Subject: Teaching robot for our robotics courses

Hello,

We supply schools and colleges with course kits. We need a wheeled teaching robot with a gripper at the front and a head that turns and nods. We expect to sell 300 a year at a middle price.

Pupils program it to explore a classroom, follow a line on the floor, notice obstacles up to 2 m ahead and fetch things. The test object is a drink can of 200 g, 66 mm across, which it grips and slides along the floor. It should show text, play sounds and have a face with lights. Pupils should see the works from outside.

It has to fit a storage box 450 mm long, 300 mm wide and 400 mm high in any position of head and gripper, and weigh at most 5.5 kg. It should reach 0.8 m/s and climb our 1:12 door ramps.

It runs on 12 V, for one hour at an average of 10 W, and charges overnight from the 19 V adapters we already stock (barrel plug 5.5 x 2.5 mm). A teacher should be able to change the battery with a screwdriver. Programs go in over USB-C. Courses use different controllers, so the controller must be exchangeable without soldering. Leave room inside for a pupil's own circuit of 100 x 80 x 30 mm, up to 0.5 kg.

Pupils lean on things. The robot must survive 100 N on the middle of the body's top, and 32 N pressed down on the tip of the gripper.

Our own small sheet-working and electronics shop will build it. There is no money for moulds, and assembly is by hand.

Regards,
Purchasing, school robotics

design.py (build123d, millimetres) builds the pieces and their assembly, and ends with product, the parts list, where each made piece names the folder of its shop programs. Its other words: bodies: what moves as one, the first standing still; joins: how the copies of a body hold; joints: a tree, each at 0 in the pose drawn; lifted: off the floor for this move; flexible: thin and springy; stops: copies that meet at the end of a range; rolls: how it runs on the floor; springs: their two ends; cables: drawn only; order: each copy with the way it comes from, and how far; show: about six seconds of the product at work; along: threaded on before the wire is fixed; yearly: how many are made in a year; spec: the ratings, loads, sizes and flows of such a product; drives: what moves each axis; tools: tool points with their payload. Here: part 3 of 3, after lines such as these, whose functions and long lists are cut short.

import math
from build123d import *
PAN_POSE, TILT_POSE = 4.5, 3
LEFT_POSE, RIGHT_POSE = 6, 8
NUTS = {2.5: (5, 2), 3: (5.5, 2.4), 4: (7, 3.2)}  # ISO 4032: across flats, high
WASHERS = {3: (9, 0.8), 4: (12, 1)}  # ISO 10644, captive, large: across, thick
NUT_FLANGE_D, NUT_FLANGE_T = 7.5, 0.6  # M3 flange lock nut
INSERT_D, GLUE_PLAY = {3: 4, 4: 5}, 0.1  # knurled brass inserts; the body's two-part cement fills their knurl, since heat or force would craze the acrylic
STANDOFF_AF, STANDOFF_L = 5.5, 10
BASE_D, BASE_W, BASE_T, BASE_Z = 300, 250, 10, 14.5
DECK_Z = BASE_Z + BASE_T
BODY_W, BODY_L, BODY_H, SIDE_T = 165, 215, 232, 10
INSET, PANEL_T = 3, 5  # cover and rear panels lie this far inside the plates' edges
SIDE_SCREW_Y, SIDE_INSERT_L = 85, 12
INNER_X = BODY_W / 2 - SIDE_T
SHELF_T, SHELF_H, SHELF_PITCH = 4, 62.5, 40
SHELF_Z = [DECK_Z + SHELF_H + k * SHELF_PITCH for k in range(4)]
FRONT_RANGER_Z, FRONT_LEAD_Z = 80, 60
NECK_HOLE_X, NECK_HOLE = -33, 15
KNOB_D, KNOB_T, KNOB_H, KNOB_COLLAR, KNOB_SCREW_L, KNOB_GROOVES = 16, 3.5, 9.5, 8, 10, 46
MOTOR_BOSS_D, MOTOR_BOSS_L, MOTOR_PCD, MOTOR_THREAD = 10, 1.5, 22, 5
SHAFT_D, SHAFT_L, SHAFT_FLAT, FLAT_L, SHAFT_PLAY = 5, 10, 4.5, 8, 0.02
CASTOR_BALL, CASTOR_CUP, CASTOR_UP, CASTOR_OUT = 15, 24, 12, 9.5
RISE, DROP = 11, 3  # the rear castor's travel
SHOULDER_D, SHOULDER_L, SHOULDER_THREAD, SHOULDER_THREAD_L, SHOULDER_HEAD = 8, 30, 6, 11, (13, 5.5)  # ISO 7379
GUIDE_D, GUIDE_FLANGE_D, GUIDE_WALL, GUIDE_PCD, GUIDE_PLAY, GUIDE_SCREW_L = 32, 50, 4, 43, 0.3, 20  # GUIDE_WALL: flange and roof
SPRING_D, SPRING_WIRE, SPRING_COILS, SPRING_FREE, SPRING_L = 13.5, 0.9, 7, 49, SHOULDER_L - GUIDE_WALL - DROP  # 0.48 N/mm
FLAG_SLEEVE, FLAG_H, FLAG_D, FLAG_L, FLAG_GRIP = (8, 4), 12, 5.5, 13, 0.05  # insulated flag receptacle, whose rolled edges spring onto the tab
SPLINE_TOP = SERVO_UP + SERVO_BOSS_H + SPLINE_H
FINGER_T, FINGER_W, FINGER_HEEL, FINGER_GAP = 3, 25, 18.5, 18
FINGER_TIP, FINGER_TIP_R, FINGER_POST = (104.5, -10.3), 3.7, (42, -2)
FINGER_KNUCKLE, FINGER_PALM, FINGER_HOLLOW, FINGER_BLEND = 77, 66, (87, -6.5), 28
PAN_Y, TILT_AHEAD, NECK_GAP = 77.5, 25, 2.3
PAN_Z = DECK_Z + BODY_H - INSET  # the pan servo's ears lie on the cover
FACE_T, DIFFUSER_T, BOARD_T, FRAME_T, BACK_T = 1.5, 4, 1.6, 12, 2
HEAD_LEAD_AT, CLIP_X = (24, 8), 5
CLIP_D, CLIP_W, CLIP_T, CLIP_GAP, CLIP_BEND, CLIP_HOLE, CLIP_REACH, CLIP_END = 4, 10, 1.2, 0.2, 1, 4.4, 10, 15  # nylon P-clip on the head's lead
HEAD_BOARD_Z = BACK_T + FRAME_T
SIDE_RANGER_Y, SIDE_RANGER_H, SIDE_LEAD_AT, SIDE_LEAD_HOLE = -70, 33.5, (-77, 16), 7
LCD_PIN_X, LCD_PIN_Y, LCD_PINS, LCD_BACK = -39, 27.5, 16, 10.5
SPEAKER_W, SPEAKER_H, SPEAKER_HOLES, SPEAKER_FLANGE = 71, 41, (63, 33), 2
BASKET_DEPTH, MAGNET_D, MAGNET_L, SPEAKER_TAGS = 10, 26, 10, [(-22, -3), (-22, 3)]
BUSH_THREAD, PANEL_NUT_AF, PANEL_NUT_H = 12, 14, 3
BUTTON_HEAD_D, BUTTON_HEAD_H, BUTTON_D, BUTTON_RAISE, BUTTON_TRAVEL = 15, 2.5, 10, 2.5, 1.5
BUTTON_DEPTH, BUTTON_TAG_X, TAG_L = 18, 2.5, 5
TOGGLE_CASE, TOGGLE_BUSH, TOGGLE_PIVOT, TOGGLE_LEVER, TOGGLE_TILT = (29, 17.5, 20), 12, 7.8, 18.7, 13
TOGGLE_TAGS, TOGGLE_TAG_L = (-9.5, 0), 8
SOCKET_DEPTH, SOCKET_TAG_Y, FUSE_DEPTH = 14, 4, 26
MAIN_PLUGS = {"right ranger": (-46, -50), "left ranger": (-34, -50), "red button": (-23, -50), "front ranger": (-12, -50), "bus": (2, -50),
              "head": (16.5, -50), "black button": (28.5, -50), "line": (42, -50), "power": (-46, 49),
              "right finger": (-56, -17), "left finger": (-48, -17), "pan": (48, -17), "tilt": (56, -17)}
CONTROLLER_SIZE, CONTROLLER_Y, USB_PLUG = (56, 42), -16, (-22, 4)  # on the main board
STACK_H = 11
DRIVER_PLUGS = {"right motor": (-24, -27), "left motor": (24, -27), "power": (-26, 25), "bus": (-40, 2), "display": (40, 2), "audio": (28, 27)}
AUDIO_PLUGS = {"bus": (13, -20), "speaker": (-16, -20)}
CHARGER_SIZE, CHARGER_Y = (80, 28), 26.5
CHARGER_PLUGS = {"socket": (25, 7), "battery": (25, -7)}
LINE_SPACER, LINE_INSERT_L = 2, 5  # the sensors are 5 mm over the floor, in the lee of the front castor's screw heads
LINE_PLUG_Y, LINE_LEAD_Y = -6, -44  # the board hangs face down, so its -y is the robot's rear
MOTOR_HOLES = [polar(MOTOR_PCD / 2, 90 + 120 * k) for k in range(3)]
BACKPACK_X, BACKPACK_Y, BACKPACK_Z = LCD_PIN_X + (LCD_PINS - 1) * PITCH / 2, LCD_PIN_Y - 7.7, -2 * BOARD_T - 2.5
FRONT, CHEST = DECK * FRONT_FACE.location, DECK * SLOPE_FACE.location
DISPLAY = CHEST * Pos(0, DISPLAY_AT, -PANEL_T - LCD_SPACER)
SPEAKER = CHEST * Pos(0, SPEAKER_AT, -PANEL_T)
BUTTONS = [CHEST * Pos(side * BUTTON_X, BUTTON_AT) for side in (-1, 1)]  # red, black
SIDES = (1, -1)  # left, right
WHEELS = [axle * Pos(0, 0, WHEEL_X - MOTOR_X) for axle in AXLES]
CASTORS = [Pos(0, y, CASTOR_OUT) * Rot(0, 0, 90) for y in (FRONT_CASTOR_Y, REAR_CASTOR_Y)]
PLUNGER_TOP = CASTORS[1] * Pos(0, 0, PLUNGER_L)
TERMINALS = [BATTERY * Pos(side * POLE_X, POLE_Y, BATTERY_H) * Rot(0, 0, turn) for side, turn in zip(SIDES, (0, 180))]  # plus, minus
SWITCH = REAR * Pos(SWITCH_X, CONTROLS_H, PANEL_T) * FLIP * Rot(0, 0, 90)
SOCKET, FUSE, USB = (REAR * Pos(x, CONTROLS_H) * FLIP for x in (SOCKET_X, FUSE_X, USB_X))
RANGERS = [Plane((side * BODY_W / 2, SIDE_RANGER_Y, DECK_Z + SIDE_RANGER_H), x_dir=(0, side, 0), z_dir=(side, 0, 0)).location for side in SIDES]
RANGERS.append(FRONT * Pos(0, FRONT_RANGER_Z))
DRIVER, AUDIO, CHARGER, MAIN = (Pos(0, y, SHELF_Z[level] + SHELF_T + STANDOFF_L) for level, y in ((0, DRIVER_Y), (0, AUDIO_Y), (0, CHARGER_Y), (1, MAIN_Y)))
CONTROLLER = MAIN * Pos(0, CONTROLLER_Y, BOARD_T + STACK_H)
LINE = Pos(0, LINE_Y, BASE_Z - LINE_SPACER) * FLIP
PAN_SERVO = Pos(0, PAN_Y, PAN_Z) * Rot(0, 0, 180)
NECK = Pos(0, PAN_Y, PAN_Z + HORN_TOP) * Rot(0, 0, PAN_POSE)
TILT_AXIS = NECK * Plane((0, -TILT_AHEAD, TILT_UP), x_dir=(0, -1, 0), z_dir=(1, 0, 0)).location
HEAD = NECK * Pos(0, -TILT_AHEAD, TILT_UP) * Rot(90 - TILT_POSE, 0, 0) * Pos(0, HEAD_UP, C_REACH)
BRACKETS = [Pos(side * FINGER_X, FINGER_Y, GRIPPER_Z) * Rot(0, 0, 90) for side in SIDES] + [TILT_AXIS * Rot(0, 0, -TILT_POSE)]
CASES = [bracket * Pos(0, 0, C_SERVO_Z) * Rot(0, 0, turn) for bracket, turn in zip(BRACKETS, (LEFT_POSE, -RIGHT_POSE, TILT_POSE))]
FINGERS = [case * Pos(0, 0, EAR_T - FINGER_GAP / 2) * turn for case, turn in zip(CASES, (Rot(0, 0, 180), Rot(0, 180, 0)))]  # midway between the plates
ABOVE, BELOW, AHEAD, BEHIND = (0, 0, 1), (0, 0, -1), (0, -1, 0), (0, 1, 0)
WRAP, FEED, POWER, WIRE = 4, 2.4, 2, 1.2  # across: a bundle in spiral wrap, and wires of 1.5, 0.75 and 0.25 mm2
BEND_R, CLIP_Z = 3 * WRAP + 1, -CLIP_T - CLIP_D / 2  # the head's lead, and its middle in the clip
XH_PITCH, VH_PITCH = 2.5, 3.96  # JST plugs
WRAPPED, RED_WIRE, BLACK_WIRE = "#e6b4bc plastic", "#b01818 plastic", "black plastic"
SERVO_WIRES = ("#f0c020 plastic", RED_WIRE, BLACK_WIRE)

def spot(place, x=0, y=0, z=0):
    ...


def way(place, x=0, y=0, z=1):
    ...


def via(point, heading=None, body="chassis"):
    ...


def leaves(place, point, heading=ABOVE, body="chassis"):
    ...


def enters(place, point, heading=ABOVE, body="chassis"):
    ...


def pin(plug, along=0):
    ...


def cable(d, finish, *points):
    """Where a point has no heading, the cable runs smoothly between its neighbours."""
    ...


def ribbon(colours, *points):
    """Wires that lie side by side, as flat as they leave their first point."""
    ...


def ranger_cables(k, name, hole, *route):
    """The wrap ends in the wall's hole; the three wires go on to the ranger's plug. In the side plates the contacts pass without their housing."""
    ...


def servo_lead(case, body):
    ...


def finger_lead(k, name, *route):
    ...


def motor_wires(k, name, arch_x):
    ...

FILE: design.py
def button_wires(k, name):
    x = MAIN_PLUGS[name][0]
    return [cable(WIRE, "#782828 plastic", leaves(BUTTONS[k], (i * BUTTON_TAG_X, 0, -BUTTON_DEPTH - TAG_L), BELOW), (x + 2 * i, -38, 153), (x + i, -31, 156),
                  enters(MAIN, pin(MAIN_PLUGS[name], i * XH_PITCH / 2))) for i in (-1, 1)]


def battery_lead(k, colour, *route):
    """Leaves its terminal in a loop, which pays out when the battery is drawn down. One thick lead fills the plus terminal's crimp, three thin ones the minus terminal's."""
    side = SIDES[k]
    return cable((FEED, POWER)[k], colour, leaves(TERMINALS[k], (-FLAG_L, 0, FLAG_H - FLAG_D / 2), (-1, 0, 0)), via((side * 17, 25, 76), AHEAD), via((side * 25, 17, 76), (side, 0, 0)), *route)


def to_charger(x, y, name, along):
    """Up the cable way on the left, and over the drive shelf to a plug of the charger board."""
    plug = CHARGER_PLUGS[name]
    return [via((x, y, SHELF_Z[0] + SHELF_T / 2), ABOVE), (x - 4, y - 14, 110), (plug[0] + along + 8, CHARGER_Y + plug[1] + 8, 120), enters(CHARGER, pin(plug, along))]


FUSE_IN, FUSE_OUT = ((0, j * SOCKET_TAG_Y, -FUSE_DEPTH - TAG_L) for j in (-1, 1))
SWITCH_IN, SWITCH_OUT = ((x, 0, -TOGGLE_CASE[2] - TOGGLE_TAG_L) for x in TOGGLE_TAGS)
CABLES = [
    # 12 V
    battery_lead(0, RED_WIRE, (50, 22, 75), (61, 38, 70), (62, 56, 64), enters(FUSE, FUSE_IN, BELOW)),
    cable(POWER, RED_WIRE, leaves(FUSE, FUSE_OUT, (-1, 0.4, -0.5)), (57, 63, 42), (57, 72, 33), (30, 76, 31), (-30, 76, 33), (-54, 72, 36), (-57, 63, 42),
          enters(SWITCH, SWITCH_IN, BELOW)),
    cable(POWER, RED_WIRE, leaves(SWITCH, SWITCH_OUT, BELOW), (-59, 64, 66), (-60, 78, 75), via((-60, 86, 89), ABOVE), (-56, 70, 108), (-36, 18, 119),
          enters(DRIVER, pin(DRIVER_PLUGS["power"], -VH_PITCH / 2))),
    battery_lead(1, BLACK_WIRE, (-49, 22, 77), (-59, 38, 79), (-57, 72, 78), via((-55, 86, 89), ABOVE), (-51, 70, 108), (-31, 18, 119),
                 enters(DRIVER, pin(DRIVER_PLUGS["power"], VH_PITCH / 2))),
    cable(POWER, RED_WIRE, leaves(SWITCH, SWITCH_OUT, BELOW), (-64, 63, 64), (-63, 80, 74), via((-61, 91, 89), ABOVE), via((-61, 91, 129), ABOVE), (-55, 82, 160),
          enters(MAIN, pin(MAIN_PLUGS["power"], -VH_PITCH / 2))),
    battery_lead(1, BLACK_WIRE, (-52, 20, 76), (-63, 38, 77), (-54, 78, 75), via((-55, 91, 89), ABOVE), via((-55, 91, 129), ABOVE), (-50, 82, 160),
                 enters(MAIN, pin(MAIN_PLUGS["power"], VH_PITCH / 2))),
    # Charging: from the socket to the charger board, and from there through the fuse to the battery
    cable(WIRE, RED_WIRE, leaves(SOCKET, (0, 0, -SOCKET_DEPTH - TAG_L), BELOW), (38, 75, 62), (50, 86, 74), *to_charger(54, 92, "socket", -XH_PITCH / 2)),
    cable(WIRE, BLACK_WIRE, leaves(SOCKET, (0, -SOCKET_TAG_Y, -SOCKET_DEPTH - TAG_L), BELOW), (39, 76, 66), (52, 87, 76), *to_charger(57, 93, "socket", XH_PITCH / 2)),
    cable(POWER, RED_WIRE, leaves(FUSE, FUSE_OUT, (0.5, 0, -1)), (67, 62, 60), (66, 72, 73), *to_charger(59, 87, "battery", -VH_PITCH)),
    battery_lead(1, BLACK_WIRE, (-36, 26, 81), (-22, 44, 80), (14, 60, 79), (50, 76, 78), *to_charger(62, 90, "battery", VH_PITCH)),
    # USB
    cable(WRAP, BLACK_WIRE, leaves(USB, (0, 0, -SOCKET_DEPTH), BELOW), (-35, 78, 64), (-46, 85, 75), (-56, 95, 83), via((-58, 96, 95), ABOVE), via((-58, 96, 129), ABOVE),
          (-62, 88, 151), (-62, 66, 160), (-56, 30, 160), enters(CONTROLLER, (USB_PLUG[0] - 4.4, USB_PLUG[1], BOARD_T + 3), (-1, 0, 0))),
    *motor_wires(0, "left motor", 23),
    *motor_wires(1, "right motor", -14),
    # The bus: from the main board to the motor board, and on to the audio board and the display
    cable(WRAP, WRAPPED, leaves(MAIN, pin(MAIN_PLUGS["bus"])), (5, -37, 156), (12, -47, 145), (9, -47, 126), (-8, -42, 116), (-32, -30, 117), enters(DRIVER, pin(DRIVER_PLUGS["bus"]))),
    cable(WRAP, WRAPPED, leaves(DRIVER, pin(DRIVER_PLUGS["audio"])), (21, 12, 119), (14, 38, 119), enters(AUDIO, pin(AUDIO_PLUGS["bus"]))),
    cable(WRAP, WRAPPED, leaves(DISPLAY, (BACKPACK_X + 18, BACKPACK_Y - 2, -LCD_BACK), (-1, 0, -0.8)), (-17, -7, 207), (-26, -5, 218), (-18, -2, 228), (1, 0, 231), (24, 1, 232),
          (47, -5, 223), (57, -17, 207), (52, -44, 175), (46, -59, 151), (47, -72, 129), (53, -80, 113), (62, -72, 100), (62, -54, 103), (56, -42, 116), (45, -28, 118),
          enters(DRIVER, pin(DRIVER_PLUGS["display"]))),
    # Head and neck
    cable(WRAP, WRAPPED, leaves(MAIN, pin(MAIN_PLUGS["head"])), (14, -24, 175), (12, -6, 208), (2, 16, 222), (-24, 58, 226), via((NECK_HOLE_X - 2, PAN_Y + 2, PAN_Z - 3), ABOVE),
          (-26, 91, 265), via((-6, 96.5, 268), body="neck"), via((13, 96.5, 279), body="neck"), via((14, 92, 300), body="neck"), via((-3, 66, 318), body="head"),
          enters(HEAD, (CLIP_X - CLIP_W / 2 - BEND_R, HEAD_LEAD_AT[1], CLIP_Z - BEND_R), BELOW, "head"),
          *[leaves(HEAD, (x, HEAD_LEAD_AT[1], CLIP_Z), (1, 0, 0), "head") for x in (CLIP_X - CLIP_W / 2, HEAD_LEAD_AT[0] - BEND_R)],
          enters(HEAD, (*HEAD_LEAD_AT, CLIP_Z + BEND_R), BELOW, "head"), enters(HEAD, (*HEAD_LEAD_AT, HEAD_BOARD_Z), BELOW, "head")),
    *ribbon(SERVO_WIRES, servo_lead(CASES[2], "neck"), via((-11, 30, 277), body="neck"), via((-12, 33, 265), body="neck"), (-20, 60, 263), (-28, 74, 261),
          via((NECK_HOLE_X + 2, PAN_Y - 3, PAN_Z - 3), BELOW), (-36, 56, 234), (-40, 4, 218), (-36, -10, 200), (0, -18, 184), (44, -20, 166), (57, 0, 160), enters(MAIN, pin(MAIN_PLUGS["tilt"]))),
    *ribbon(SERVO_WIRES, servo_lead(PAN_SERVO, "chassis"), (-19, 75, 236), (-25, 67, 245), (-38, 50, 243), (-44, 4, 219), (-40, -10, 198), (0, -18, 181), (40, -20, 166), (50, 0, 160),
          enters(MAIN, pin(MAIN_PLUGS["pan"]))),
    # Gripper
    *finger_lead(0, "left finger", (33, -88, 50), (-8, -89, 38), (-33, -94, 52), (-56, -95, 90), (-59, -86, 115), (-50, -71, 138), (-40, -56, 147), (-40, -24, 157), (-51, 5, 158)),
    *finger_lead(1, "right finger", (-50, -91, 59), (-65, -93, 77), (-62, -91, 106), (-63, -78, 128), (-54, -69, 141), (-43, -58, 149), (-53, -24, 157), (-58, 5, 158)),
    # Sensors, buttons and speaker
    *ranger_cables(0, "left ranger", (BODY_W / 2, SIDE_LEAD_AT[0], DECK_Z + SIDE_LEAD_AT[1]), (-37, -29, 160), (-48, -39, 168), (-61, -50, 163), (-64, -58, 148), (-51, -67, 132),
                   (-24, -80, 112), (0, -92, 94), (15, -92, 79), (38, -85, 63), (55, -78, 45), via((INNER_X, SIDE_LEAD_AT[0], DECK_Z + SIDE_LEAD_AT[1]), (1, 0, 0))),
    *ranger_cables(1, "right ranger", (-BODY_W / 2, SIDE_LEAD_AT[0], DECK_Z + SIDE_LEAD_AT[1]), (-47, -28, 162), (-55, -38, 174), (-66, -52, 168), (-69, -64, 153), (-68, -77, 135),
                   (-65, -87, 113), (-56, -92, 94), (-44, -91, 76), (-33, -84, 56), (-44, -77, 41), via((-INNER_X, SIDE_LEAD_AT[0], DECK_Z + SIDE_LEAD_AT[1]), (-1, 0, 0))),
    *ranger_cables(2, "front ranger", spot(FRONT, 0, FRONT_LEAD_Z), (-13, -39, 156), (-15, -51, 143), (-21, -52, 125), (-38, -70, 114), (-47, -85, 103), (-42, -92, 88), (-28, -86, 72),
                   (-10, -85, 62), via(spot(FRONT, 0, FRONT_LEAD_Z, -PANEL_T), AHEAD)),
    cable(WRAP, WRAPPED, leaves(MAIN, pin(MAIN_PLUGS["line"])), (41, -39, 156), (39, -52, 143), (37, -73, 117), (41, -86, 102), (35, -92, 80), (18, -70, 56), (2, -46, 40),
          via((0, LINE_LEAD_Y, BASE_Z + 5), BELOW), enters(LINE, (0, LINE_PLUG_Y, BOARD_T + WRAP / 2), AHEAD)),
    *button_wires(0, "red button"),
    *button_wires(1, "black button"),
    *[cable(WIRE, colour, leaves(SPEAKER, (*tag, -SPEAKER_FLANGE - BASKET_DEPTH - TAG_L), BELOW), (i - 22, -46, 122 + i), (i - 18, 0, 123), (i - 16, 42, 119),
            enters(AUDIO, pin(AUDIO_PLUGS["speaker"], i * XH_PITCH / 2))) for i, tag, colour in zip((-1, 1), SPEAKER_TAGS, (RED_WIRE, BLACK_WIRE))],
]


# ---------------------------------------------------------------- product

def copies(name, first, last=None):
    return [f"{name}-{k}" for k in range(first, (last or first) + 1)]


def put(pieces, way=None, travel=30):
    pieces = [pieces] if isinstance(pieces, str) else pieces
    return {"put": pieces, "from": list(way), "travel": travel} if way else {"put": pieces}


def thread(start, end, d=3, pitch=0.5, male=False):
    return {"male": male, "d": d, "pitch": pitch, "from": list(start), "to": list(end)}


def made(folder, material, finish):
    return {"folder": folder, "material": material, "finish": finish}


def bought(name, material, finish, grams, *threads):
    return {"bought": name, "material": material, "finish": finish, "grams": grams, **({"threads": list(threads)} if threads else {})}


def post(name, material, finish, grams, length, d=3, pitch=0.5):
    return bought(name, material, finish, grams, thread((0, 0, 0), (0, 0, length / 2), d, pitch), thread((0, 0, length), (0, 0, length / 2), d, pitch))


GEAR_MOTOR = "gear motor 30 mm, 12 V, 30:1 spur gearbox, 170 rpm, 0.15 N m, 2.5 A stalled, suppressed, Hall encoder 360 counts a turn"
SERVO = "hobby servo standard 45 g, 5 V, 0.54 N m, 180 deg, with potentiometer"
DISPLAY_UNIT = "green character display module, 4 lines of 20, board 98 x 60, with I2C port expander, 5 V 40 mA"
BUTTON = "chrome push button with coloured cap, M12 x 0.75, one make contact, momentary, 1 A"
TOGGLE = "single-pole toggle switch with 6.3 mm tabs, bush M12 x 1, 24 V 15 A"
RANGER = "infrared distance sensor GP2D120, 5 V 33 mA"
CASTOR = "ball castor 15, flange 46 with 3 screws, steel ball, 50 kg"
REAR_CASTOR = "ball castor 15, press-in 24, steel ball, 50 kg"
WHEEL = "wheel 100 x 26, plain bore 8, polypropylene with rubber tyre"
ALUMINIUM, RED, BLACK = "aluminium 5052-H32", "#cc1020 plastic", "black plastic"
# These go into metal, and come with a dry locking patch, since the liquid cracks acrylic.
MOTOR_SCREW, BRACKET_SCREW, SET_SCREW, POST_SCREW, PIVOT_SCREW, SHOULDER_SCREW = (
    f"{name} screw, thread lock" for name in ("Motor", "Bracket", "Set", "Post", "Pivot", "Shoulder"))

STANDARD = {
    "ISO7045 M3x6": (MOTOR_SCREW, "Board screw", "Stack screw", "Spline screw"),
    "ISO7045 M3x8": ("Shelf screw", "Back screw", "Line screw"),
    "ISO7045 M3x10": ("Ear screw", "Tilt screw"),
    "ISO7045 M3x12": ("Front ranger screw", "Speaker screw", "Gripper screw"),
    "ISO7045 M3x14": ("Pan screw",), "ISO7045 M3x18": (BRACKET_SCREW, "Ranger screw"), "ISO7045 M3x25": ("Head screw",),
    "ISO7045 M4x10": ("Clip screw",), "ISO7045 M2.5x12": ("Display screw",), "ISO4762 M3x25": ("Castor screw",),
    "ISO4762 M2.5x8": (POST_SCREW,), "ISO4026 M3x5": (SET_SCREW,), "ISO4017 M3x6": (PIVOT_SCREW,), "TAPPING 2.2x4.5": ("Horn screw",),
    "ISO10511 M3": ("Speaker nut", "Ear nut", "Tilt nut", "Back nut", "Guide nut", "Strap nut"), "ISO10511 M4": ("Clip nut",), "ISO10511 M2.5": ("Display nut",),
    "ISO4032 M3": ("Head nut",), "CLINCH M3": ("Hatch nut",), "ISO2338 4x16": ("Side dowel",),
}
BLACKENED = (POST_SCREW, "Ear screw", "Ear nut", "Tilt screw", "Tilt nut", "Pan screw", "Spline screw", "Horn screw", SET_SCREW)


def with_washer(d, length, pitch, grams):
    return bought(f"pan head screw M{d} x {length} with captive washer {WASHERS[d][0]}, ISO 10644", "steel", "zinc steel", grams,
                  thread((0, 0, 0), (0, 0, WASHERS[d][1] - length), d, pitch, True))


def bonded_insert(d, length, pitch, grams):
    return bought(f"knurled threaded insert for bonding in, M{d} x {length}, outside {INSERT_D[d]}", "brass", "brass", grams, thread((0, 0, 0), (0, 0, -length), d, pitch))


def servo_steps(k):
    """Servo k of the three in C brackets gets its horn and hinge pad."""
    out, back = way(CASES[k - 1]), way(CASES[k - 1], z=-1)
    return [put(f"Servo horn-{k}", out), put(f"Hinge pad-{k}", back)]


def joint_steps(k):
    """The horn is screwed to one leg of C bracket k, and the bush goes through the other."""
    out, back = way(CASES[k - 1]), way(CASES[k - 1], z=-1)
    return [put(copies("Horn screw", 2 * k - 1, 2 * k), out, 10), put(f"Spline screw-{k}", out, 10), put(f"Pivot bush-{k}", back, 10), put(f"{PIVOT_SCREW}-{k}", back, 10)]


def finger_steps(k):
    screws = copies(POST_SCREW, 4 * k - 3, 4 * k)
    return [put([f"Servo case-{k}", f"Servo output-{k}"]), put(f"Finger plate-{2 * k - 1}", ABOVE),
            put(copies("Ear screw", 4 * k - 3, 4 * k), ABOVE), put(copies("Ear nut", 4 * k - 3, 4 * k), BELOW),
            put(copies("Finger post", 2 * k - 1, 2 * k), BELOW), put(screws[0::2], ABOVE),
            put(f"Finger plate-{2 * k}", BELOW), put(screws[1::2], BELOW), *servo_steps(k)]


def wheel_steps(k, side):
    return [put(f"Wheel hub-{k}"), put([f"Wheel-{k}", f"Tyre-{k}"], (side, 0, 0), 40)]


def motor_step(k, side):
    return {"put": [f"Gear motor-{k}", f"Encoder cap-{k}", f"Motor shaft-{k}"], "path": [[-side * (SHAFT_L + 0.5), 0, 0], [0, 0, 60]]}


def ranger_steps(k, screws):
    out, back = way(RANGERS[k - 1]), way(RANGERS[k - 1], z=-1)
    return [put([f"Infrared ranger-{k}", f"Ranger plug-{k}"], out), put(screws, out), put(copies("Ranger nut", 2 * k - 1, 2 * k), back, 15)]


def side_steps(k, plate):
    """Side plate k gets its inserts, its dowel and its ranger."""
    return [put(plate), put(copies("Side insert", 5 - 2 * k, 6 - 2 * k) + copies("Side dowel", 3 - k), BELOW), *ranger_steps(k, copies("Ranger screw", 2 * k - 1, 2 * k))]


def finger_body(k):
    return [f"Servo case-{k}", f"Hinge pad-{k}", f"Pivot bush-{k}", f"{PIVOT_SCREW}-{k}", *copies("Finger plate", 2 * k - 1, 2 * k), *copies("Finger post", 2 * k - 1, 2 * k),
            *[copy for name in (POST_SCREW, "Ear screw", "Ear nut") for copy in copies(name, 4 * k - 3, 4 * k)]]


def horn_parts(k):
    return [f"Servo output-{k}", f"Servo horn-{k}", f"Spline screw-{k}", *copies("Horn screw", 2 * k - 1, 2 * k)]


def hinge(name, on, moves, place, axis, **more):
    return {"name": name, "type": "hinge", "on": on, "moves": moves, "at": spot(place), "axis": list(axis), **more}


LEVER_ASIDE = math.copysign(2.5, way(SWITCH, x=1, z=0)[2])  # the switch's lever leans, so it passes its hole and nut off centre
OUT, IN = way(CHEST), way(CHEST, z=-1)
FORWARD, BACKWARD = way(HEAD), way(HEAD, z=-1)
SERVO_DRIVE = {"rated": 0.18, "peak": 0.54, "speed": 300}  # a third of the stall torque in steady use
WHEEL_DRIVE = {"rated": 0.15, "peak": 0.27, "speed": 170 * 6}  # the motor stalls at 0.6 N m and 2.5 A; its bridge lets 1.14 A through

product = {
    "name": "Proton wheeled teaching robot with gripper",
    "yearly": 300,
    "pieces": {
        "Base": made("base", "acrylic", "#ececf0 plastic"),
        "Left side": made("left_side", "acrylic", RED),
        "Right side": made("right_side", "acrylic", RED),
        "Cover": made("cover", "acrylic", "clear"),
        "Drive shelf": made("drive_shelf", "acrylic", "clear"),
        "Main shelf": made("main_shelf", "acrylic", "clear"),
        "Spare shelf": made("spare_shelf", "acrylic", "clear"),
        "Top shelf": made("top_shelf", "acrylic", "clear"),
        "Rear brace": made("rear_brace", "acrylic", "clear"),
        "Rear door": made("rear_door", "acrylic", "clear"),
        "Motor bracket": made("motor_bracket", "structural steel S355", "zinc steel"),
        "Ballast plate": made("ballast_plate", "structural steel S355", "zinc steel"),
        "Wheel hub": made("wheel_hub", "aluminium 6061-T6", "aluminium"),
        "Castor plunger": made("castor_plunger", "aluminium 6061-T6", "aluminium"),
        "Castor guide": made("castor_guide", "acetal (POM)", "white plastic"),
        "Castor spring": made("castor_spring", "spring steel", "steel"),
        "Battery strap": made("battery_strap", ALUMINIUM, "aluminium"),
        "Battery hatch": made("battery_hatch", ALUMINIUM, "aluminium"),
        "C bracket": made("c_bracket", ALUMINIUM, "black anodised"),
        "Neck bracket": made("neck_bracket", ALUMINIUM, "black anodised"),
        "Hinge pad": made("hinge_pad", "free-cutting steel 11SMnPb30", "blackened steel"),
        "Pivot bush": made("pivot_bush", "acetal (POM)", BLACK),
        "Finger plate": made("finger_plate", "acetal (POM)", BLACK),
        "Face plate": made("face_plate", "acrylic", RED),
        "Diffuser": made("diffuser", "acrylic", "#c9cdf2 plastic, lit"),
        "Head spacer": made("head_spacer", "acrylic", "clear"),
        "Head back": made("head_back", "acetal (POM)", BLACK),
        "Main board": made("main_board", "FR4", "green"),
        "Controller board": made("controller_board", "FR4", "green"),
        "Motor board": made("motor_board", "FR4", "green"),
        "Audio board": made("audio_board", "FR4", "green"),
        "Charger board": made("charger_board", "FR4", "green"),
        "Line sensor board": made("line_board", "FR4", "green"),
        "Head board": made("head_board", "FR4", "green"),
        "Gear motor": bought(GEAR_MOTOR, "steel", "zinc steel", 140, *[thread((x, y, 0), (x, y, -MOTOR_THREAD)) for x, y in MOTOR_HOLES]),
        "Encoder cap": bought(GEAR_MOTOR, "ABS", BLACK, 10),
        "Motor shaft": bought(GEAR_MOTOR, "steel", "steel", 4),
        "Wheel": bought(WHEEL, "PP", "#b9c6d8 plastic", 42),
        "Tyre": bought(WHEEL, "rubber", "#4a5058 rubber", 85),
        "Castor housing": bought(CASTOR, "zinc steel", "zinc steel", 47.4),
        "Castor ball": bought(CASTOR, "bearing steel", "chrome", 13.8),
        "Rear castor housing": bought(REAR_CASTOR, "zinc steel", "zinc steel", 35.4),
        "Rear castor ball": bought(REAR_CASTOR, "bearing steel", "chrome", 13.8),
        SHOULDER_SCREW: bought("shoulder screw 8 x 30, M6, ISO 7379, 12.9", "alloy steel 12.9", "blackened steel", 19,
                               thread((0, 0, 0), (0, 0, -SHOULDER_THREAD_L), SHOULDER_THREAD, 1, True)),
        "Battery": bought("lithium iron phosphate battery 12.8 V 1.3 Ah, 97 x 43 x 52, 4.8 mm tabs, with protection circuit, 5.3 A continuous", "ABS", BLACK, 210),
        "Battery terminal": bought("fully insulated flag receptacle 4.8 x 0.8, crimped, for 1.5 to 2.5 mm2", "brass in a nylon sleeve", "#2050c0 plastic", 1.1),
        "Battery foam pad": bought("self-adhesive foam tape 15 x 6", "foam", "black foam", 0.9),
        "Main switch": bought(TOGGLE, "thermoset plastic", BLACK, 19, thread((0, 0, 0.5), (0, 0, TOGGLE_BUSH), BUSH_THREAD, 1, True)),
        "Switch lever": bought(TOGGLE, "brass", "chrome", 5.5),
        "Charge socket": bought("two-pole charging socket for a 5.5 x 2.5 barrel plug, neck M12 x 1, 24 V 5 A", "PA6-GF30", BLACK, 2.6, thread((0, 0, 0), (0, 0, -SOCKET_DEPTH), BUSH_THREAD, 1, True)),
        "USB socket": bought("round USB-C panel socket with 5.1k resistors and four-wire lead, neck M12 x 1, USB 2.0", "PA6-GF30", BLACK, 3,
                             thread((0, 0, 0), (0, 0, -SOCKET_DEPTH), BUSH_THREAD, 1, True)),
        "Fuse holder": bought("panel fuse holder M12 with screw cap and fuse 5 x 20, 6.3 A slow", "thermoset plastic", BLACK, 6,
                              thread((0, 0, 0), (0, 0, -SOCKET_DEPTH), BUSH_THREAD, 1, True)),
        "Panel nut": bought("panel nut M12 x 1, 14 across flats", "brass", "nickel", 1.4, thread((0, 0, 0), (0, 0, PANEL_NUT_H), BUSH_THREAD, 1)),
        "Button nut": bought("panel nut M12 x 0.75, 14 across flats", "brass", "nickel", 1.4, thread((0, 0, 0), (0, 0, PANEL_NUT_H), BUSH_THREAD, 0.75)),
        "Push button": bought(BUTTON, "brass", "chrome", 5, thread((0, 0, 0), (0, 0, -12), BUSH_THREAD, 0.75, True)),
        "Red button cap": bought(BUTTON, "ABS", "#e8281e plastic", 0.4),
        "Black button cap": bought(BUTTON, "ABS", BLACK, 0.4),
        "Display board": bought(DISPLAY_UNIT, "epoxy board", "#0a8a50 plastic", 17.9),
        "Display bezel": bought(DISPLAY_UNIT, "mild steel", "black paint", 14.8),
        "Display screen": bought(DISPLAY_UNIT, "glass and acrylic light guide", "#0c7a30 plastic, lit", 33.6),
        "Display backpack": bought(DISPLAY_UNIT, "epoxy board with parts", "tinned", 6),
        "Speaker": bought("oval loudspeaker 71 x 41, 8 ohm, 2 W", "mild steel", "black paint", 45),
        "Infrared ranger": bought(RANGER, "ABS", BLACK, 3.2),
        "Ranger plug": bought(RANGER, "PA6", "white plastic", 0.4),
        "Sonar": bought("ultrasonic distance sensor SRF02, one 16 mm transducer, I2C, 5 V 4 mA, 2.5 m", "epoxy board with parts", BLACK, 4.6),
        "Servo case": bought(SERVO, "PA6-GF30", BLACK, 43),
        "Servo output": bought(SERVO, "brass", "brass", 1.2, thread((0, 0, SPLINE_TOP), (0, 0, SPLINE_TOP - 6))),
        "Servo horn": bought("round servo horn 24.5, 25 teeth", "PA6", "white plastic", 1.7),
        "Stack socket": bought("board-to-board socket strip, 20 ways in two rows, pitch 2.54, 3 A", "PBT-GF30", BLACK, 0.9),
        "Stack header": bought("board-to-board pin strip, 20 ways in two rows, pitch 2.54, 3 A", "brass", BLACK, 1.2),
        "Finger post": post("hexagon standoff M2.5 x 18, female-female, 5 across flats, aluminium", "aluminium", "black anodised", 0.8, FINGER_GAP, 2.5, 0.45),
        "Board standoff": post("hexagon standoff M3 x 10, female-female, 5.5 across flats, brass", "brass", "brass", 1.7, STANDOFF_L),
        "Stack standoff": post("hexagon standoff M3 x 11, female-female, 5.5 across flats, brass", "brass", "brass", 1.9, STACK_H),
        "Cable grommet": bought("slit grommet for a 9 mm hole in 6.5 mm, bore 5", "silicone", "clear", 0.4),
        "Head lead clip": {**bought("nylon P-clip 4 mm, 10 wide, M4, black", "PA6", BLACK, 0.55), "flexible": True},
        "Pupil sleeve": bought("opaque sleeve for a 5 mm lamp or light sensor, bore 5.2, outside 6, 4 long, black nylon", "PA6", BLACK, 0.03),
        "Door screw": bought("knurled thumb screw M4 x 10, with collar, head 16 x 9.5", "stainless steel 303", "stainless steel", 8.5,
                             thread((0, 0, 0), (0, 0, -KNOB_SCREW_L), 4, 0.7, True)),
        # The patch locks again after each change of battery, and does the acrylic no harm
        "Hatch screw": bought("pan head screw M3 x 16, ISO 7045, with nylon patch, DIN 267-28", "steel", "zinc steel", 1.2, thread((0, 0, 0), (0, 0, -16), 3, 0.5, True)),
        "Side screw": with_washer(4, 18, 0.7, 3.6),
        "Strap screw": with_washer(3, 20, 0.5, 1.8),
        "Guide screw": bought(f"flanged button head screw M3 x {GUIDE_SCREW_L}, ISO 7380-2", "steel", "zinc steel", 1.3, thread((0, 0, 0), (0, 0, -GUIDE_SCREW_L), 3, 0.5, True)),
        **{name: bought("flange lock nut M3 with nylon insert, flange 7.5", "steel", "zinc steel", 0.6, thread((0, 0, 0), (0, 0, NUT_FLANGE_T + NUTS[3][1])))
           for name in ("Castor nut", "Ranger nut", "Gripper nut", "Pan nut")},
        "Side insert": bonded_insert(4, SIDE_INSERT_L, 0.7, 0.75),
        "Door insert": bonded_insert(4, PANEL_T, 0.7, 0.3),
        "Line insert": bonded_insert(3, LINE_INSERT_L, 0.5, 0.25),
        "Front castor spacer": bought("round spacer M3 x 5, bore 3.2, outside 6, nylon", "PA6", "white plastic", 0.12),
        "Line spacer": bought("round spacer M3 x 2, bore 3.2, outside 6, nylon", "PA6", "white plastic", 0.05),
        "Display spacer": bought("round spacer M3 x 2, bore 3.2, outside 6, nylon", "PA6", "white plastic", 0.05),
        **{name: {"bought": size, "finish": "blackened steel" if name in BLACKENED else "zinc steel"} for size, names in STANDARD.items() for name in names},
    },
    "bodies": {
        "chassis": ["Base-1"],
        **{f"{side} wheel": [f"{name}-{k}" for name in ("Motor shaft", "Wheel hub", SET_SCREW, "Wheel", "Tyre")] for k, side in ((1, "left"), (2, "right"))},
        "neck": ["Neck bracket-1", *horn_parts(4), "Servo case-3", "Hinge pad-3", "Pivot bush-3", f"{PIVOT_SCREW}-3", *copies("Tilt screw", 1, 4), *copies("Tilt nut", 1, 4)],
        "head": ["Face plate-1", "Diffuser-1", "Head board-1", "Sonar-1", "Head spacer-1", "Head back-1", "C bracket-3", *horn_parts(3),
                 "Head lead clip-1", "Clip screw-1", "Clip nut-1",
                 *[copy for name in ("Head screw", "Head nut", "Back screw", "Back nut", "Pupil sleeve") for copy in copies(name, 1, 2)]],
        "left finger": finger_body(1),
        "right finger": finger_body(2),
        "front castor": ["Castor ball-1"],
        "plunger": ["Castor plunger-1", "Rear castor housing-1", f"{SHOULDER_SCREW}-1"],
        "rear castor": ["Rear castor ball-1"],
        "red button": ["Red button cap-1"],
        "black button": ["Black button cap-1"],
        "switch lever": ["Switch lever-1"],
    },
    "joins": [
        # Cover and brace are annealed for 2 h at 80 deg C after cutting and bending; two-part cement, which has no solvent, then fills their grooves
        *[[panel, side, "glue"] for panel in ("Cover-1", "Rear brace-1") for side in ("Left side-1", "Right side-1")],
        ["Rear door-1", "Rear brace-1", "rests"],
        *[[copy, plate, "glue"] for k, plate in ((1, "Right side-1"), (2, "Left side-1")) for copy in copies("Side insert", 2 * k - 1, 2 * k) + copies("Side dowel", k)],
        *[[copy, "Base-1", "glue"] for copy in copies("Line insert", 1, 2)],
        ["Door insert-1", "Rear door-1", "glue"],
        ["Rear castor housing-1", "Castor plunger-1", "glue"],
        ["Battery foam pad-1", "Battery strap-1", "glue"],
        *[[copy, "Battery strap-1", "press"] for copy in copies("Hatch nut", 1, 2)],
        *[[copy, "Battery-1", "press"] for copy in copies("Battery terminal", 1, 2)],
        *[[copy, "Diffuser-1", "glue"] for copy in copies("Pupil sleeve", 1, 2)],
        *[[f"Wheel-{k}", f"Wheel hub-{k}", "press"] for k in (1, 2)],
        *[[f"Hinge pad-{k}", f"Servo case-{k}", "glue"] for k in (1, 2, 3)],
        ["Sonar-1", "Head board-1", "solder"],
        ["Stack socket-1", "Main board-1", "solder"],
        ["Stack header-1", "Controller board-1", "solder"],
    ],
    "joints": [
        hinge("left wheel", "chassis", "left wheel", WHEELS[0], (1, 0, 0)),
        hinge("right wheel", "chassis", "right wheel", WHEELS[1], (1, 0, 0)),
        hinge("pan", "chassis", "neck", NECK, ABOVE, range=[-90 - PAN_POSE, 90 - PAN_POSE]),
        hinge("tilt", "neck", "head", TILT_AXIS, way(TILT_AXIS, z=-1), range=[-18 - TILT_POSE, 48 - TILT_POSE]),
        hinge("left finger", "chassis", "left finger", BRACKETS[0], ABOVE, range=[-20 - LEFT_POSE, 60 - LEFT_POSE]),
        hinge("right finger", "chassis", "right finger", BRACKETS[1], BELOW, range=[-20 - RIGHT_POSE, 60 - RIGHT_POSE]),
        # The plunger drops only where the floor falls away under it, or when the robot is lifted
        {"name": "suspension", "type": "slide", "on": "chassis", "moves": "plunger", "at": spot(PLUNGER_TOP), "axis": list(ABOVE), "range": [-DROP, RISE], "lifted": True},
        # A castor's ball turns every way, not about one axis
        *[hinge(name, on, name, at * Pos(0, 0, CASTOR_BALL / 2 - CASTOR_OUT), (1, 0, 0)) for name, on, at in zip(("front castor", "rear castor"), ("chassis", "plunger"), CASTORS)],
        *[{"name": name, "type": "slide", "on": "chassis", "moves": name, "at": spot(at), "axis": IN, "range": [0, BUTTON_TRAVEL]}
          for name, at in zip(("red button", "black button"), BUTTONS)],
        hinge("main switch", "chassis", "switch lever", SWITCH * Pos(0, 0, TOGGLE_PIVOT), way(SWITCH, y=1, z=0), range=[0, 2 * TOGGLE_TILT],
              holds_by=["Main switch-1", "Switch lever-1"]),
    ],
    "stops": [{"joint": "suspension", "at": -DROP, "between": [f"{SHOULDER_SCREW}-1", "Castor guide-1"]},
              {"joint": "suspension", "at": RISE, "between": ["Rear castor housing-1", "Castor guide-1"]}],
    "springs": [{"copy": "Castor spring-1", "from": ["plunger", spot(PLUNGER_TOP)], "to": ["chassis", spot(PLUNGER_TOP, z=SPRING_L)]}],
    "drives": [
        {"joint": "left wheel", "by": ["Gear motor-1", "Motor shaft-1"], **WHEEL_DRIVE},
        {"joint": "right wheel", "by": ["Gear motor-2", "Motor shaft-2"], **WHEEL_DRIVE},
        {"joint": "pan", "by": ["Servo case-4", "Servo output-4"], **SERVO_DRIVE},
        {"joint": "tilt", "by": ["Servo case-3", "Servo output-3"], **SERVO_DRIVE},
        {"joint": "left finger", "by": ["Servo output-1", "Servo case-1"], **SERVO_DRIVE},
        {"joint": "right finger", "by": ["Servo output-2", "Servo case-2"], **SERVO_DRIVE},
    ],
    # The load stands on the floor between both fingers and is slid, not carried by one
    "tools": [{"on": "Finger plate-1", "at": spot(FINGERS[0], FINGER_HOLLOW[0], FINGER_HOLLOW[1], FINGER_GAP / 2), "payload_kg": 0.2}],
    "rolls": {"along": list(AHEAD), "wheels": [["left wheel", "Tyre-1"], ["right wheel", "Tyre-2"], ["front castor", "Castor ball-1"], ["rear castor", "Rear castor ball-1"]]},
    # Rails
    #   12 V: the battery, through the 6.3 A fuse and the main switch, which stops everything.
    #         One pair feeds the motor board (2 x 1.14 A stalled), one the main board (3 A at most).
    #   Charging: a 19 V adapter in the socket -> charger board, 0.14 A at most, trimmed to 14.4 V at the board test -> between fuse and switch. Diodes keep the socket's pin dead.
    #   5 V gripper, 3 A: main board U1 -> both finger servos, 1 A each stalled.
    #   5 V logic, 3 A: main board U2 -> controller board, rangers, line sensors, and the bus to head, motor board, display and audio board.
    #   5 V neck, 3 A: main board U3 -> pan and tilt servos, 1 A each stalled.
    #   5 V encoders, 40 mA: motor board U3 -> that board's controller and both Hall encoders.
    # Drivers and inputs
    #   wheel motors: a DRV8871 bridge each, limited to 1.14 A, on the motor board, whose ATtiny861 counts the encoders and cuts off a motor
    #         that stands for a second under power; six wires a motor: Hall B, Hall A, ground, 5 V, motor plus, motor minus.
    #   servos: pulses from the ATmega32 on the controller board; three wires each, to the main board. They are ordered with leads of 400 mm.
    #   rangers, line sensors and battery voltage: its analogue inputs; push buttons: two of its digital inputs.
    #   eye and mouth lamps, light sensors: the head board's ATtiny861; the sonar shares its four-wire I2C bus.
    #   speaker: the PAM8302 on the audio board, which plays from a memory card.
    # Leads run way for way, except these two kinds
    #   rangers: main board 1 (5 V, red) to ranger 3 (Vcc), 2 (signal, white) to 1 (Vo), 3 (ground, black) to 2 (GND).
    #   display: motor board 1 (5 V) to backpack 2 (VCC), 2 (SDA) to 3, 3 (SCL) to 4, 4 (ground) to 1 (GND).
    # The three ATtiny861 get their programs, and the ATmega32 its boot loader, through their ISP plugs at the board test, before they are built in.
    # Pupils load their programs through the USB socket in the rear brace, and the CH340N on the controller board.
    "cables": CABLES,
    "order": [
        put("Base-1"),
        put(copies("Front castor spacer", 1, 3), BELOW), put(["Castor housing-1", "Castor ball-1"], BELOW),
        put(copies("Castor screw", 1, 3), BELOW), put(copies("Castor nut", 1, 3), ABOVE),
        {"group": "suspension", "steps": [
            put("Castor plunger-1"), put(["Rear castor housing-1", "Rear castor ball-1"], BELOW), put("Castor spring-1", ABOVE), put("Castor guide-1", ABOVE, 50),
            put(f"{SHOULDER_SCREW}-1", ABOVE, 50)]},
        put("@suspension", ABOVE), put(copies("Guide screw", 1, 2), BELOW), put(copies("Guide nut", 1, 2), ABOVE, 40),
        put(copies("Line insert", 1, 2), BELOW), put(copies("Line spacer", 1, 2), BELOW), put("Line sensor board-1", BELOW), put(copies("Line screw", 1, 2), BELOW),
        put(copies("Motor bracket", 1, 2), BELOW, 65), put("Ballast plate-1", ABOVE), put(copies(BRACKET_SCREW, 1, 8), BELOW),
        motor_step(1, 1), put(copies(MOTOR_SCREW, 1, 3), (1, 0, 0)), motor_step(2, -1), put(copies(MOTOR_SCREW, 4, 6), (-1, 0, 0)),
        {"group": "strap", "steps": [put("Battery strap-1"), put(copies("Hatch nut", 1, 2), ABOVE, 50), put("Battery foam pad-1", BELOW, 60)]},
        put("@strap", ABOVE), put(copies("Strap screw", 1, 2), BELOW), put(copies("Strap nut", 1, 2), ABOVE, 50),
        {"group": "left side", "steps": side_steps(1, "Left side-1")},
        {"group": "right side", "steps": side_steps(2, "Right side-1")},
        {"group": "left finger", "steps": finger_steps(1)},
        {"group": "right finger", "steps": finger_steps(2)},
        {"group": "front", "steps": [
            put("Cover-1"),
            put(copies("Display spacer", 1, 4), IN), put(["Display board-1", "Display bezel-1", "Display screen-1", "Display backpack-1"], IN),
            put(copies("Display screw", 1, 4), OUT), put(copies("Display nut", 1, 4), IN, 15),
            put("Speaker-1", IN), put(copies("Speaker screw", 1, 2), OUT), put(copies("Speaker nut", 1, 2), IN),
            put(["Push button-1", "Red button cap-1"], OUT), put(["Push button-2", "Black button cap-1"], OUT), put(copies("Button nut", 1, 2), IN),
            *ranger_steps(3, copies("Front ranger screw", 1, 2)),
            put(["Servo case-4", "Servo output-4"], BEHIND, 40), put(copies("Pan screw", 1, 4), ABOVE), put(copies("Pan nut", 1, 4), BELOW),
            put(copies("C bracket", 1, 2), AHEAD), put(copies("Gripper screw", 1, 6), AHEAD, 50), put(copies("Gripper nut", 1, 6), BEHIND, 15),
            put("@left finger", AHEAD, 50), *joint_steps(1), put("@right finger", AHEAD, 50), *joint_steps(2),
            put(copies("Cable grommet", 1, 2), BEHIND, 15)]},  # slit, they go round the leads once the plugs are through
        {"group": "brace", "steps": [
            put("Rear brace-1"), {"put": ["Main switch-1", "Switch lever-1"], "path": [[0, -TOGGLE_BUSH - 1, 0], [0, 0, LEVER_ASIDE], [0, -25, 0]]},
            {"put": ["Panel nut-4"], "path": [[0, TOGGLE_BUSH - PANEL_T + 1, 0], [0, 0, -LEVER_ASIDE], [0, 25, 0]]},
            put(["Charge socket-1", "Fuse holder-1", "USB socket-1"], BEHIND, 40), put(copies("Panel nut", 1, 3), AHEAD, 35)]},
        # The body is cemented lying on its left side, and then lowered onto its dowels
        {"group": "body", "steps": [put("@left side"), put("@front", (-1, 0, 0), 40), put("@brace", (-1, 0, 0), 40), put("@right side", (-1, 0, 0), 40)]},
        put("@body", ABOVE, 80), put(copies("Side screw", 1, 4), BELOW),
        {"group": "left wheel", "steps": wheel_steps(1, 1)}, put("@left wheel", (1, 0, 0), 40),
        {"group": "right wheel", "steps": wheel_steps(2, -1)}, put("@right wheel", (-1, 0, 0), 40),
        put(copies(SET_SCREW, 1, 2), ABOVE, 50),
        {"group": "drive shelf", "steps": [
            put("Drive shelf-1"), put(copies("Board standoff", 1, 12), ABOVE), put(copies("Shelf screw", 1, 12), BELOW),
            put(["Motor board-1", "Audio board-1", "Charger board-1"], ABOVE), put(copies("Board screw", 1, 12), ABOVE)]},
        put("@drive shelf", BEHIND, 200),
        {"group": "main board", "steps": [
            put("Main board-1"), put("Stack socket-1", ABOVE), put(copies("Stack standoff", 1, 2), ABOVE), put(copies("Stack screw", 1, 2), BELOW)]},
        {"group": "controller", "steps": [put("Controller board-1"), put("Stack header-1", BELOW)]},
        {"group": "main shelf", "steps": [
            put("Main shelf-1"), put(copies("Board standoff", 13, 16), ABOVE), put(copies("Shelf screw", 13, 16), BELOW),
            put("@main board", ABOVE), put(copies("Board screw", 13, 16), ABOVE), put("@controller", ABOVE), put(copies("Stack screw", 3, 4), ABOVE)]},
        put("@main shelf", BEHIND, 180), put(["Spare shelf-1", "Top shelf-1"], BEHIND, 130),
        {"group": "door", "steps": [put("Rear door-1"), put("Door insert-1", BEHIND)]}, put("@door", ABOVE, 180), put("Door screw-1", BEHIND),
        put("Servo horn-4", ABOVE), put("Spline screw-4", ABOVE), put("Neck bracket-1", ABOVE), put(copies("Horn screw", 7, 8), ABOVE),
        put(["Servo case-3", "Servo output-3"], ABOVE), put(copies("Tilt screw", 1, 4), way(CASES[2], z=-1), 40), put(copies("Tilt nut", 1, 4), way(CASES[2])),
        *servo_steps(3),
        {"group": "head board", "steps": [put("Head board-1"), put("Sonar-1", BACKWARD)]},
        {"group": "diffuser", "steps": [put("Diffuser-1"), put(copies("Pupil sleeve", 1, 2), FORWARD)]},
        {"group": "head", "steps": [
            put("Head back-1"), put("C bracket-3", BACKWARD), put(copies("Back screw", 1, 2), FORWARD), put(copies("Back nut", 1, 2), BACKWARD, 50),
            put("Head lead clip-1", BACKWARD), put("Clip screw-1", BACKWARD), put("Clip nut-1", FORWARD),
            put(copies("Head screw", 1, 2), BACKWARD), put("Head spacer-1", FORWARD), put("@head board", FORWARD), put("@diffuser", FORWARD),
            put("Face plate-1", FORWARD), put(copies("Head nut", 1, 2), FORWARD)]},
        put("@head", FORWARD, 50), *joint_steps(3),
        {"group": "battery", "steps": [put("Battery-1"), put(copies("Battery terminal", 1, 2), ABOVE)]},
        put("@battery", BELOW, 70), put("Battery hatch-1", BELOW), put(copies("Hatch screw", 1, 2), BELOW),
    ],
    "show": [
        {"move": {"pan": 55, "tilt": 20}, "seconds": 0.8},
        {"move": {"pan": -60, "tilt": 5}, "seconds": 1.1},
        {"move": {"pan": -PAN_POSE, "tilt": -14, "left finger": 42, "right finger": 40}, "seconds": 0.8},
        {"move": {"roll": 220}, "seconds": 1.2},
        {"move": {"left finger": -LEFT_POSE - 8, "right finger": -RIGHT_POSE - 8}, "seconds": 0.7},
        {"move": {"roll": 0, "tilt": 15}, "light": True, "seconds": 1.4},
    ],
    "spec": {"grams": 4700, "volts": 12, "watts": 10, "run_hours": 1,
             "loads": [{"on": "Finger plate-1", "newtons": 32, "way": list(BELOW), "at": spot(FINGERS[0], *FINGER_TIP, FINGER_GAP / 2 + FINGER_T)},  # a hand; more tips the robot
                       {"on": "Cover-1", "newtons": 100, "way": list(BELOW), "at": [0, PAN_Y / 2, PAN_Z]}]},
}
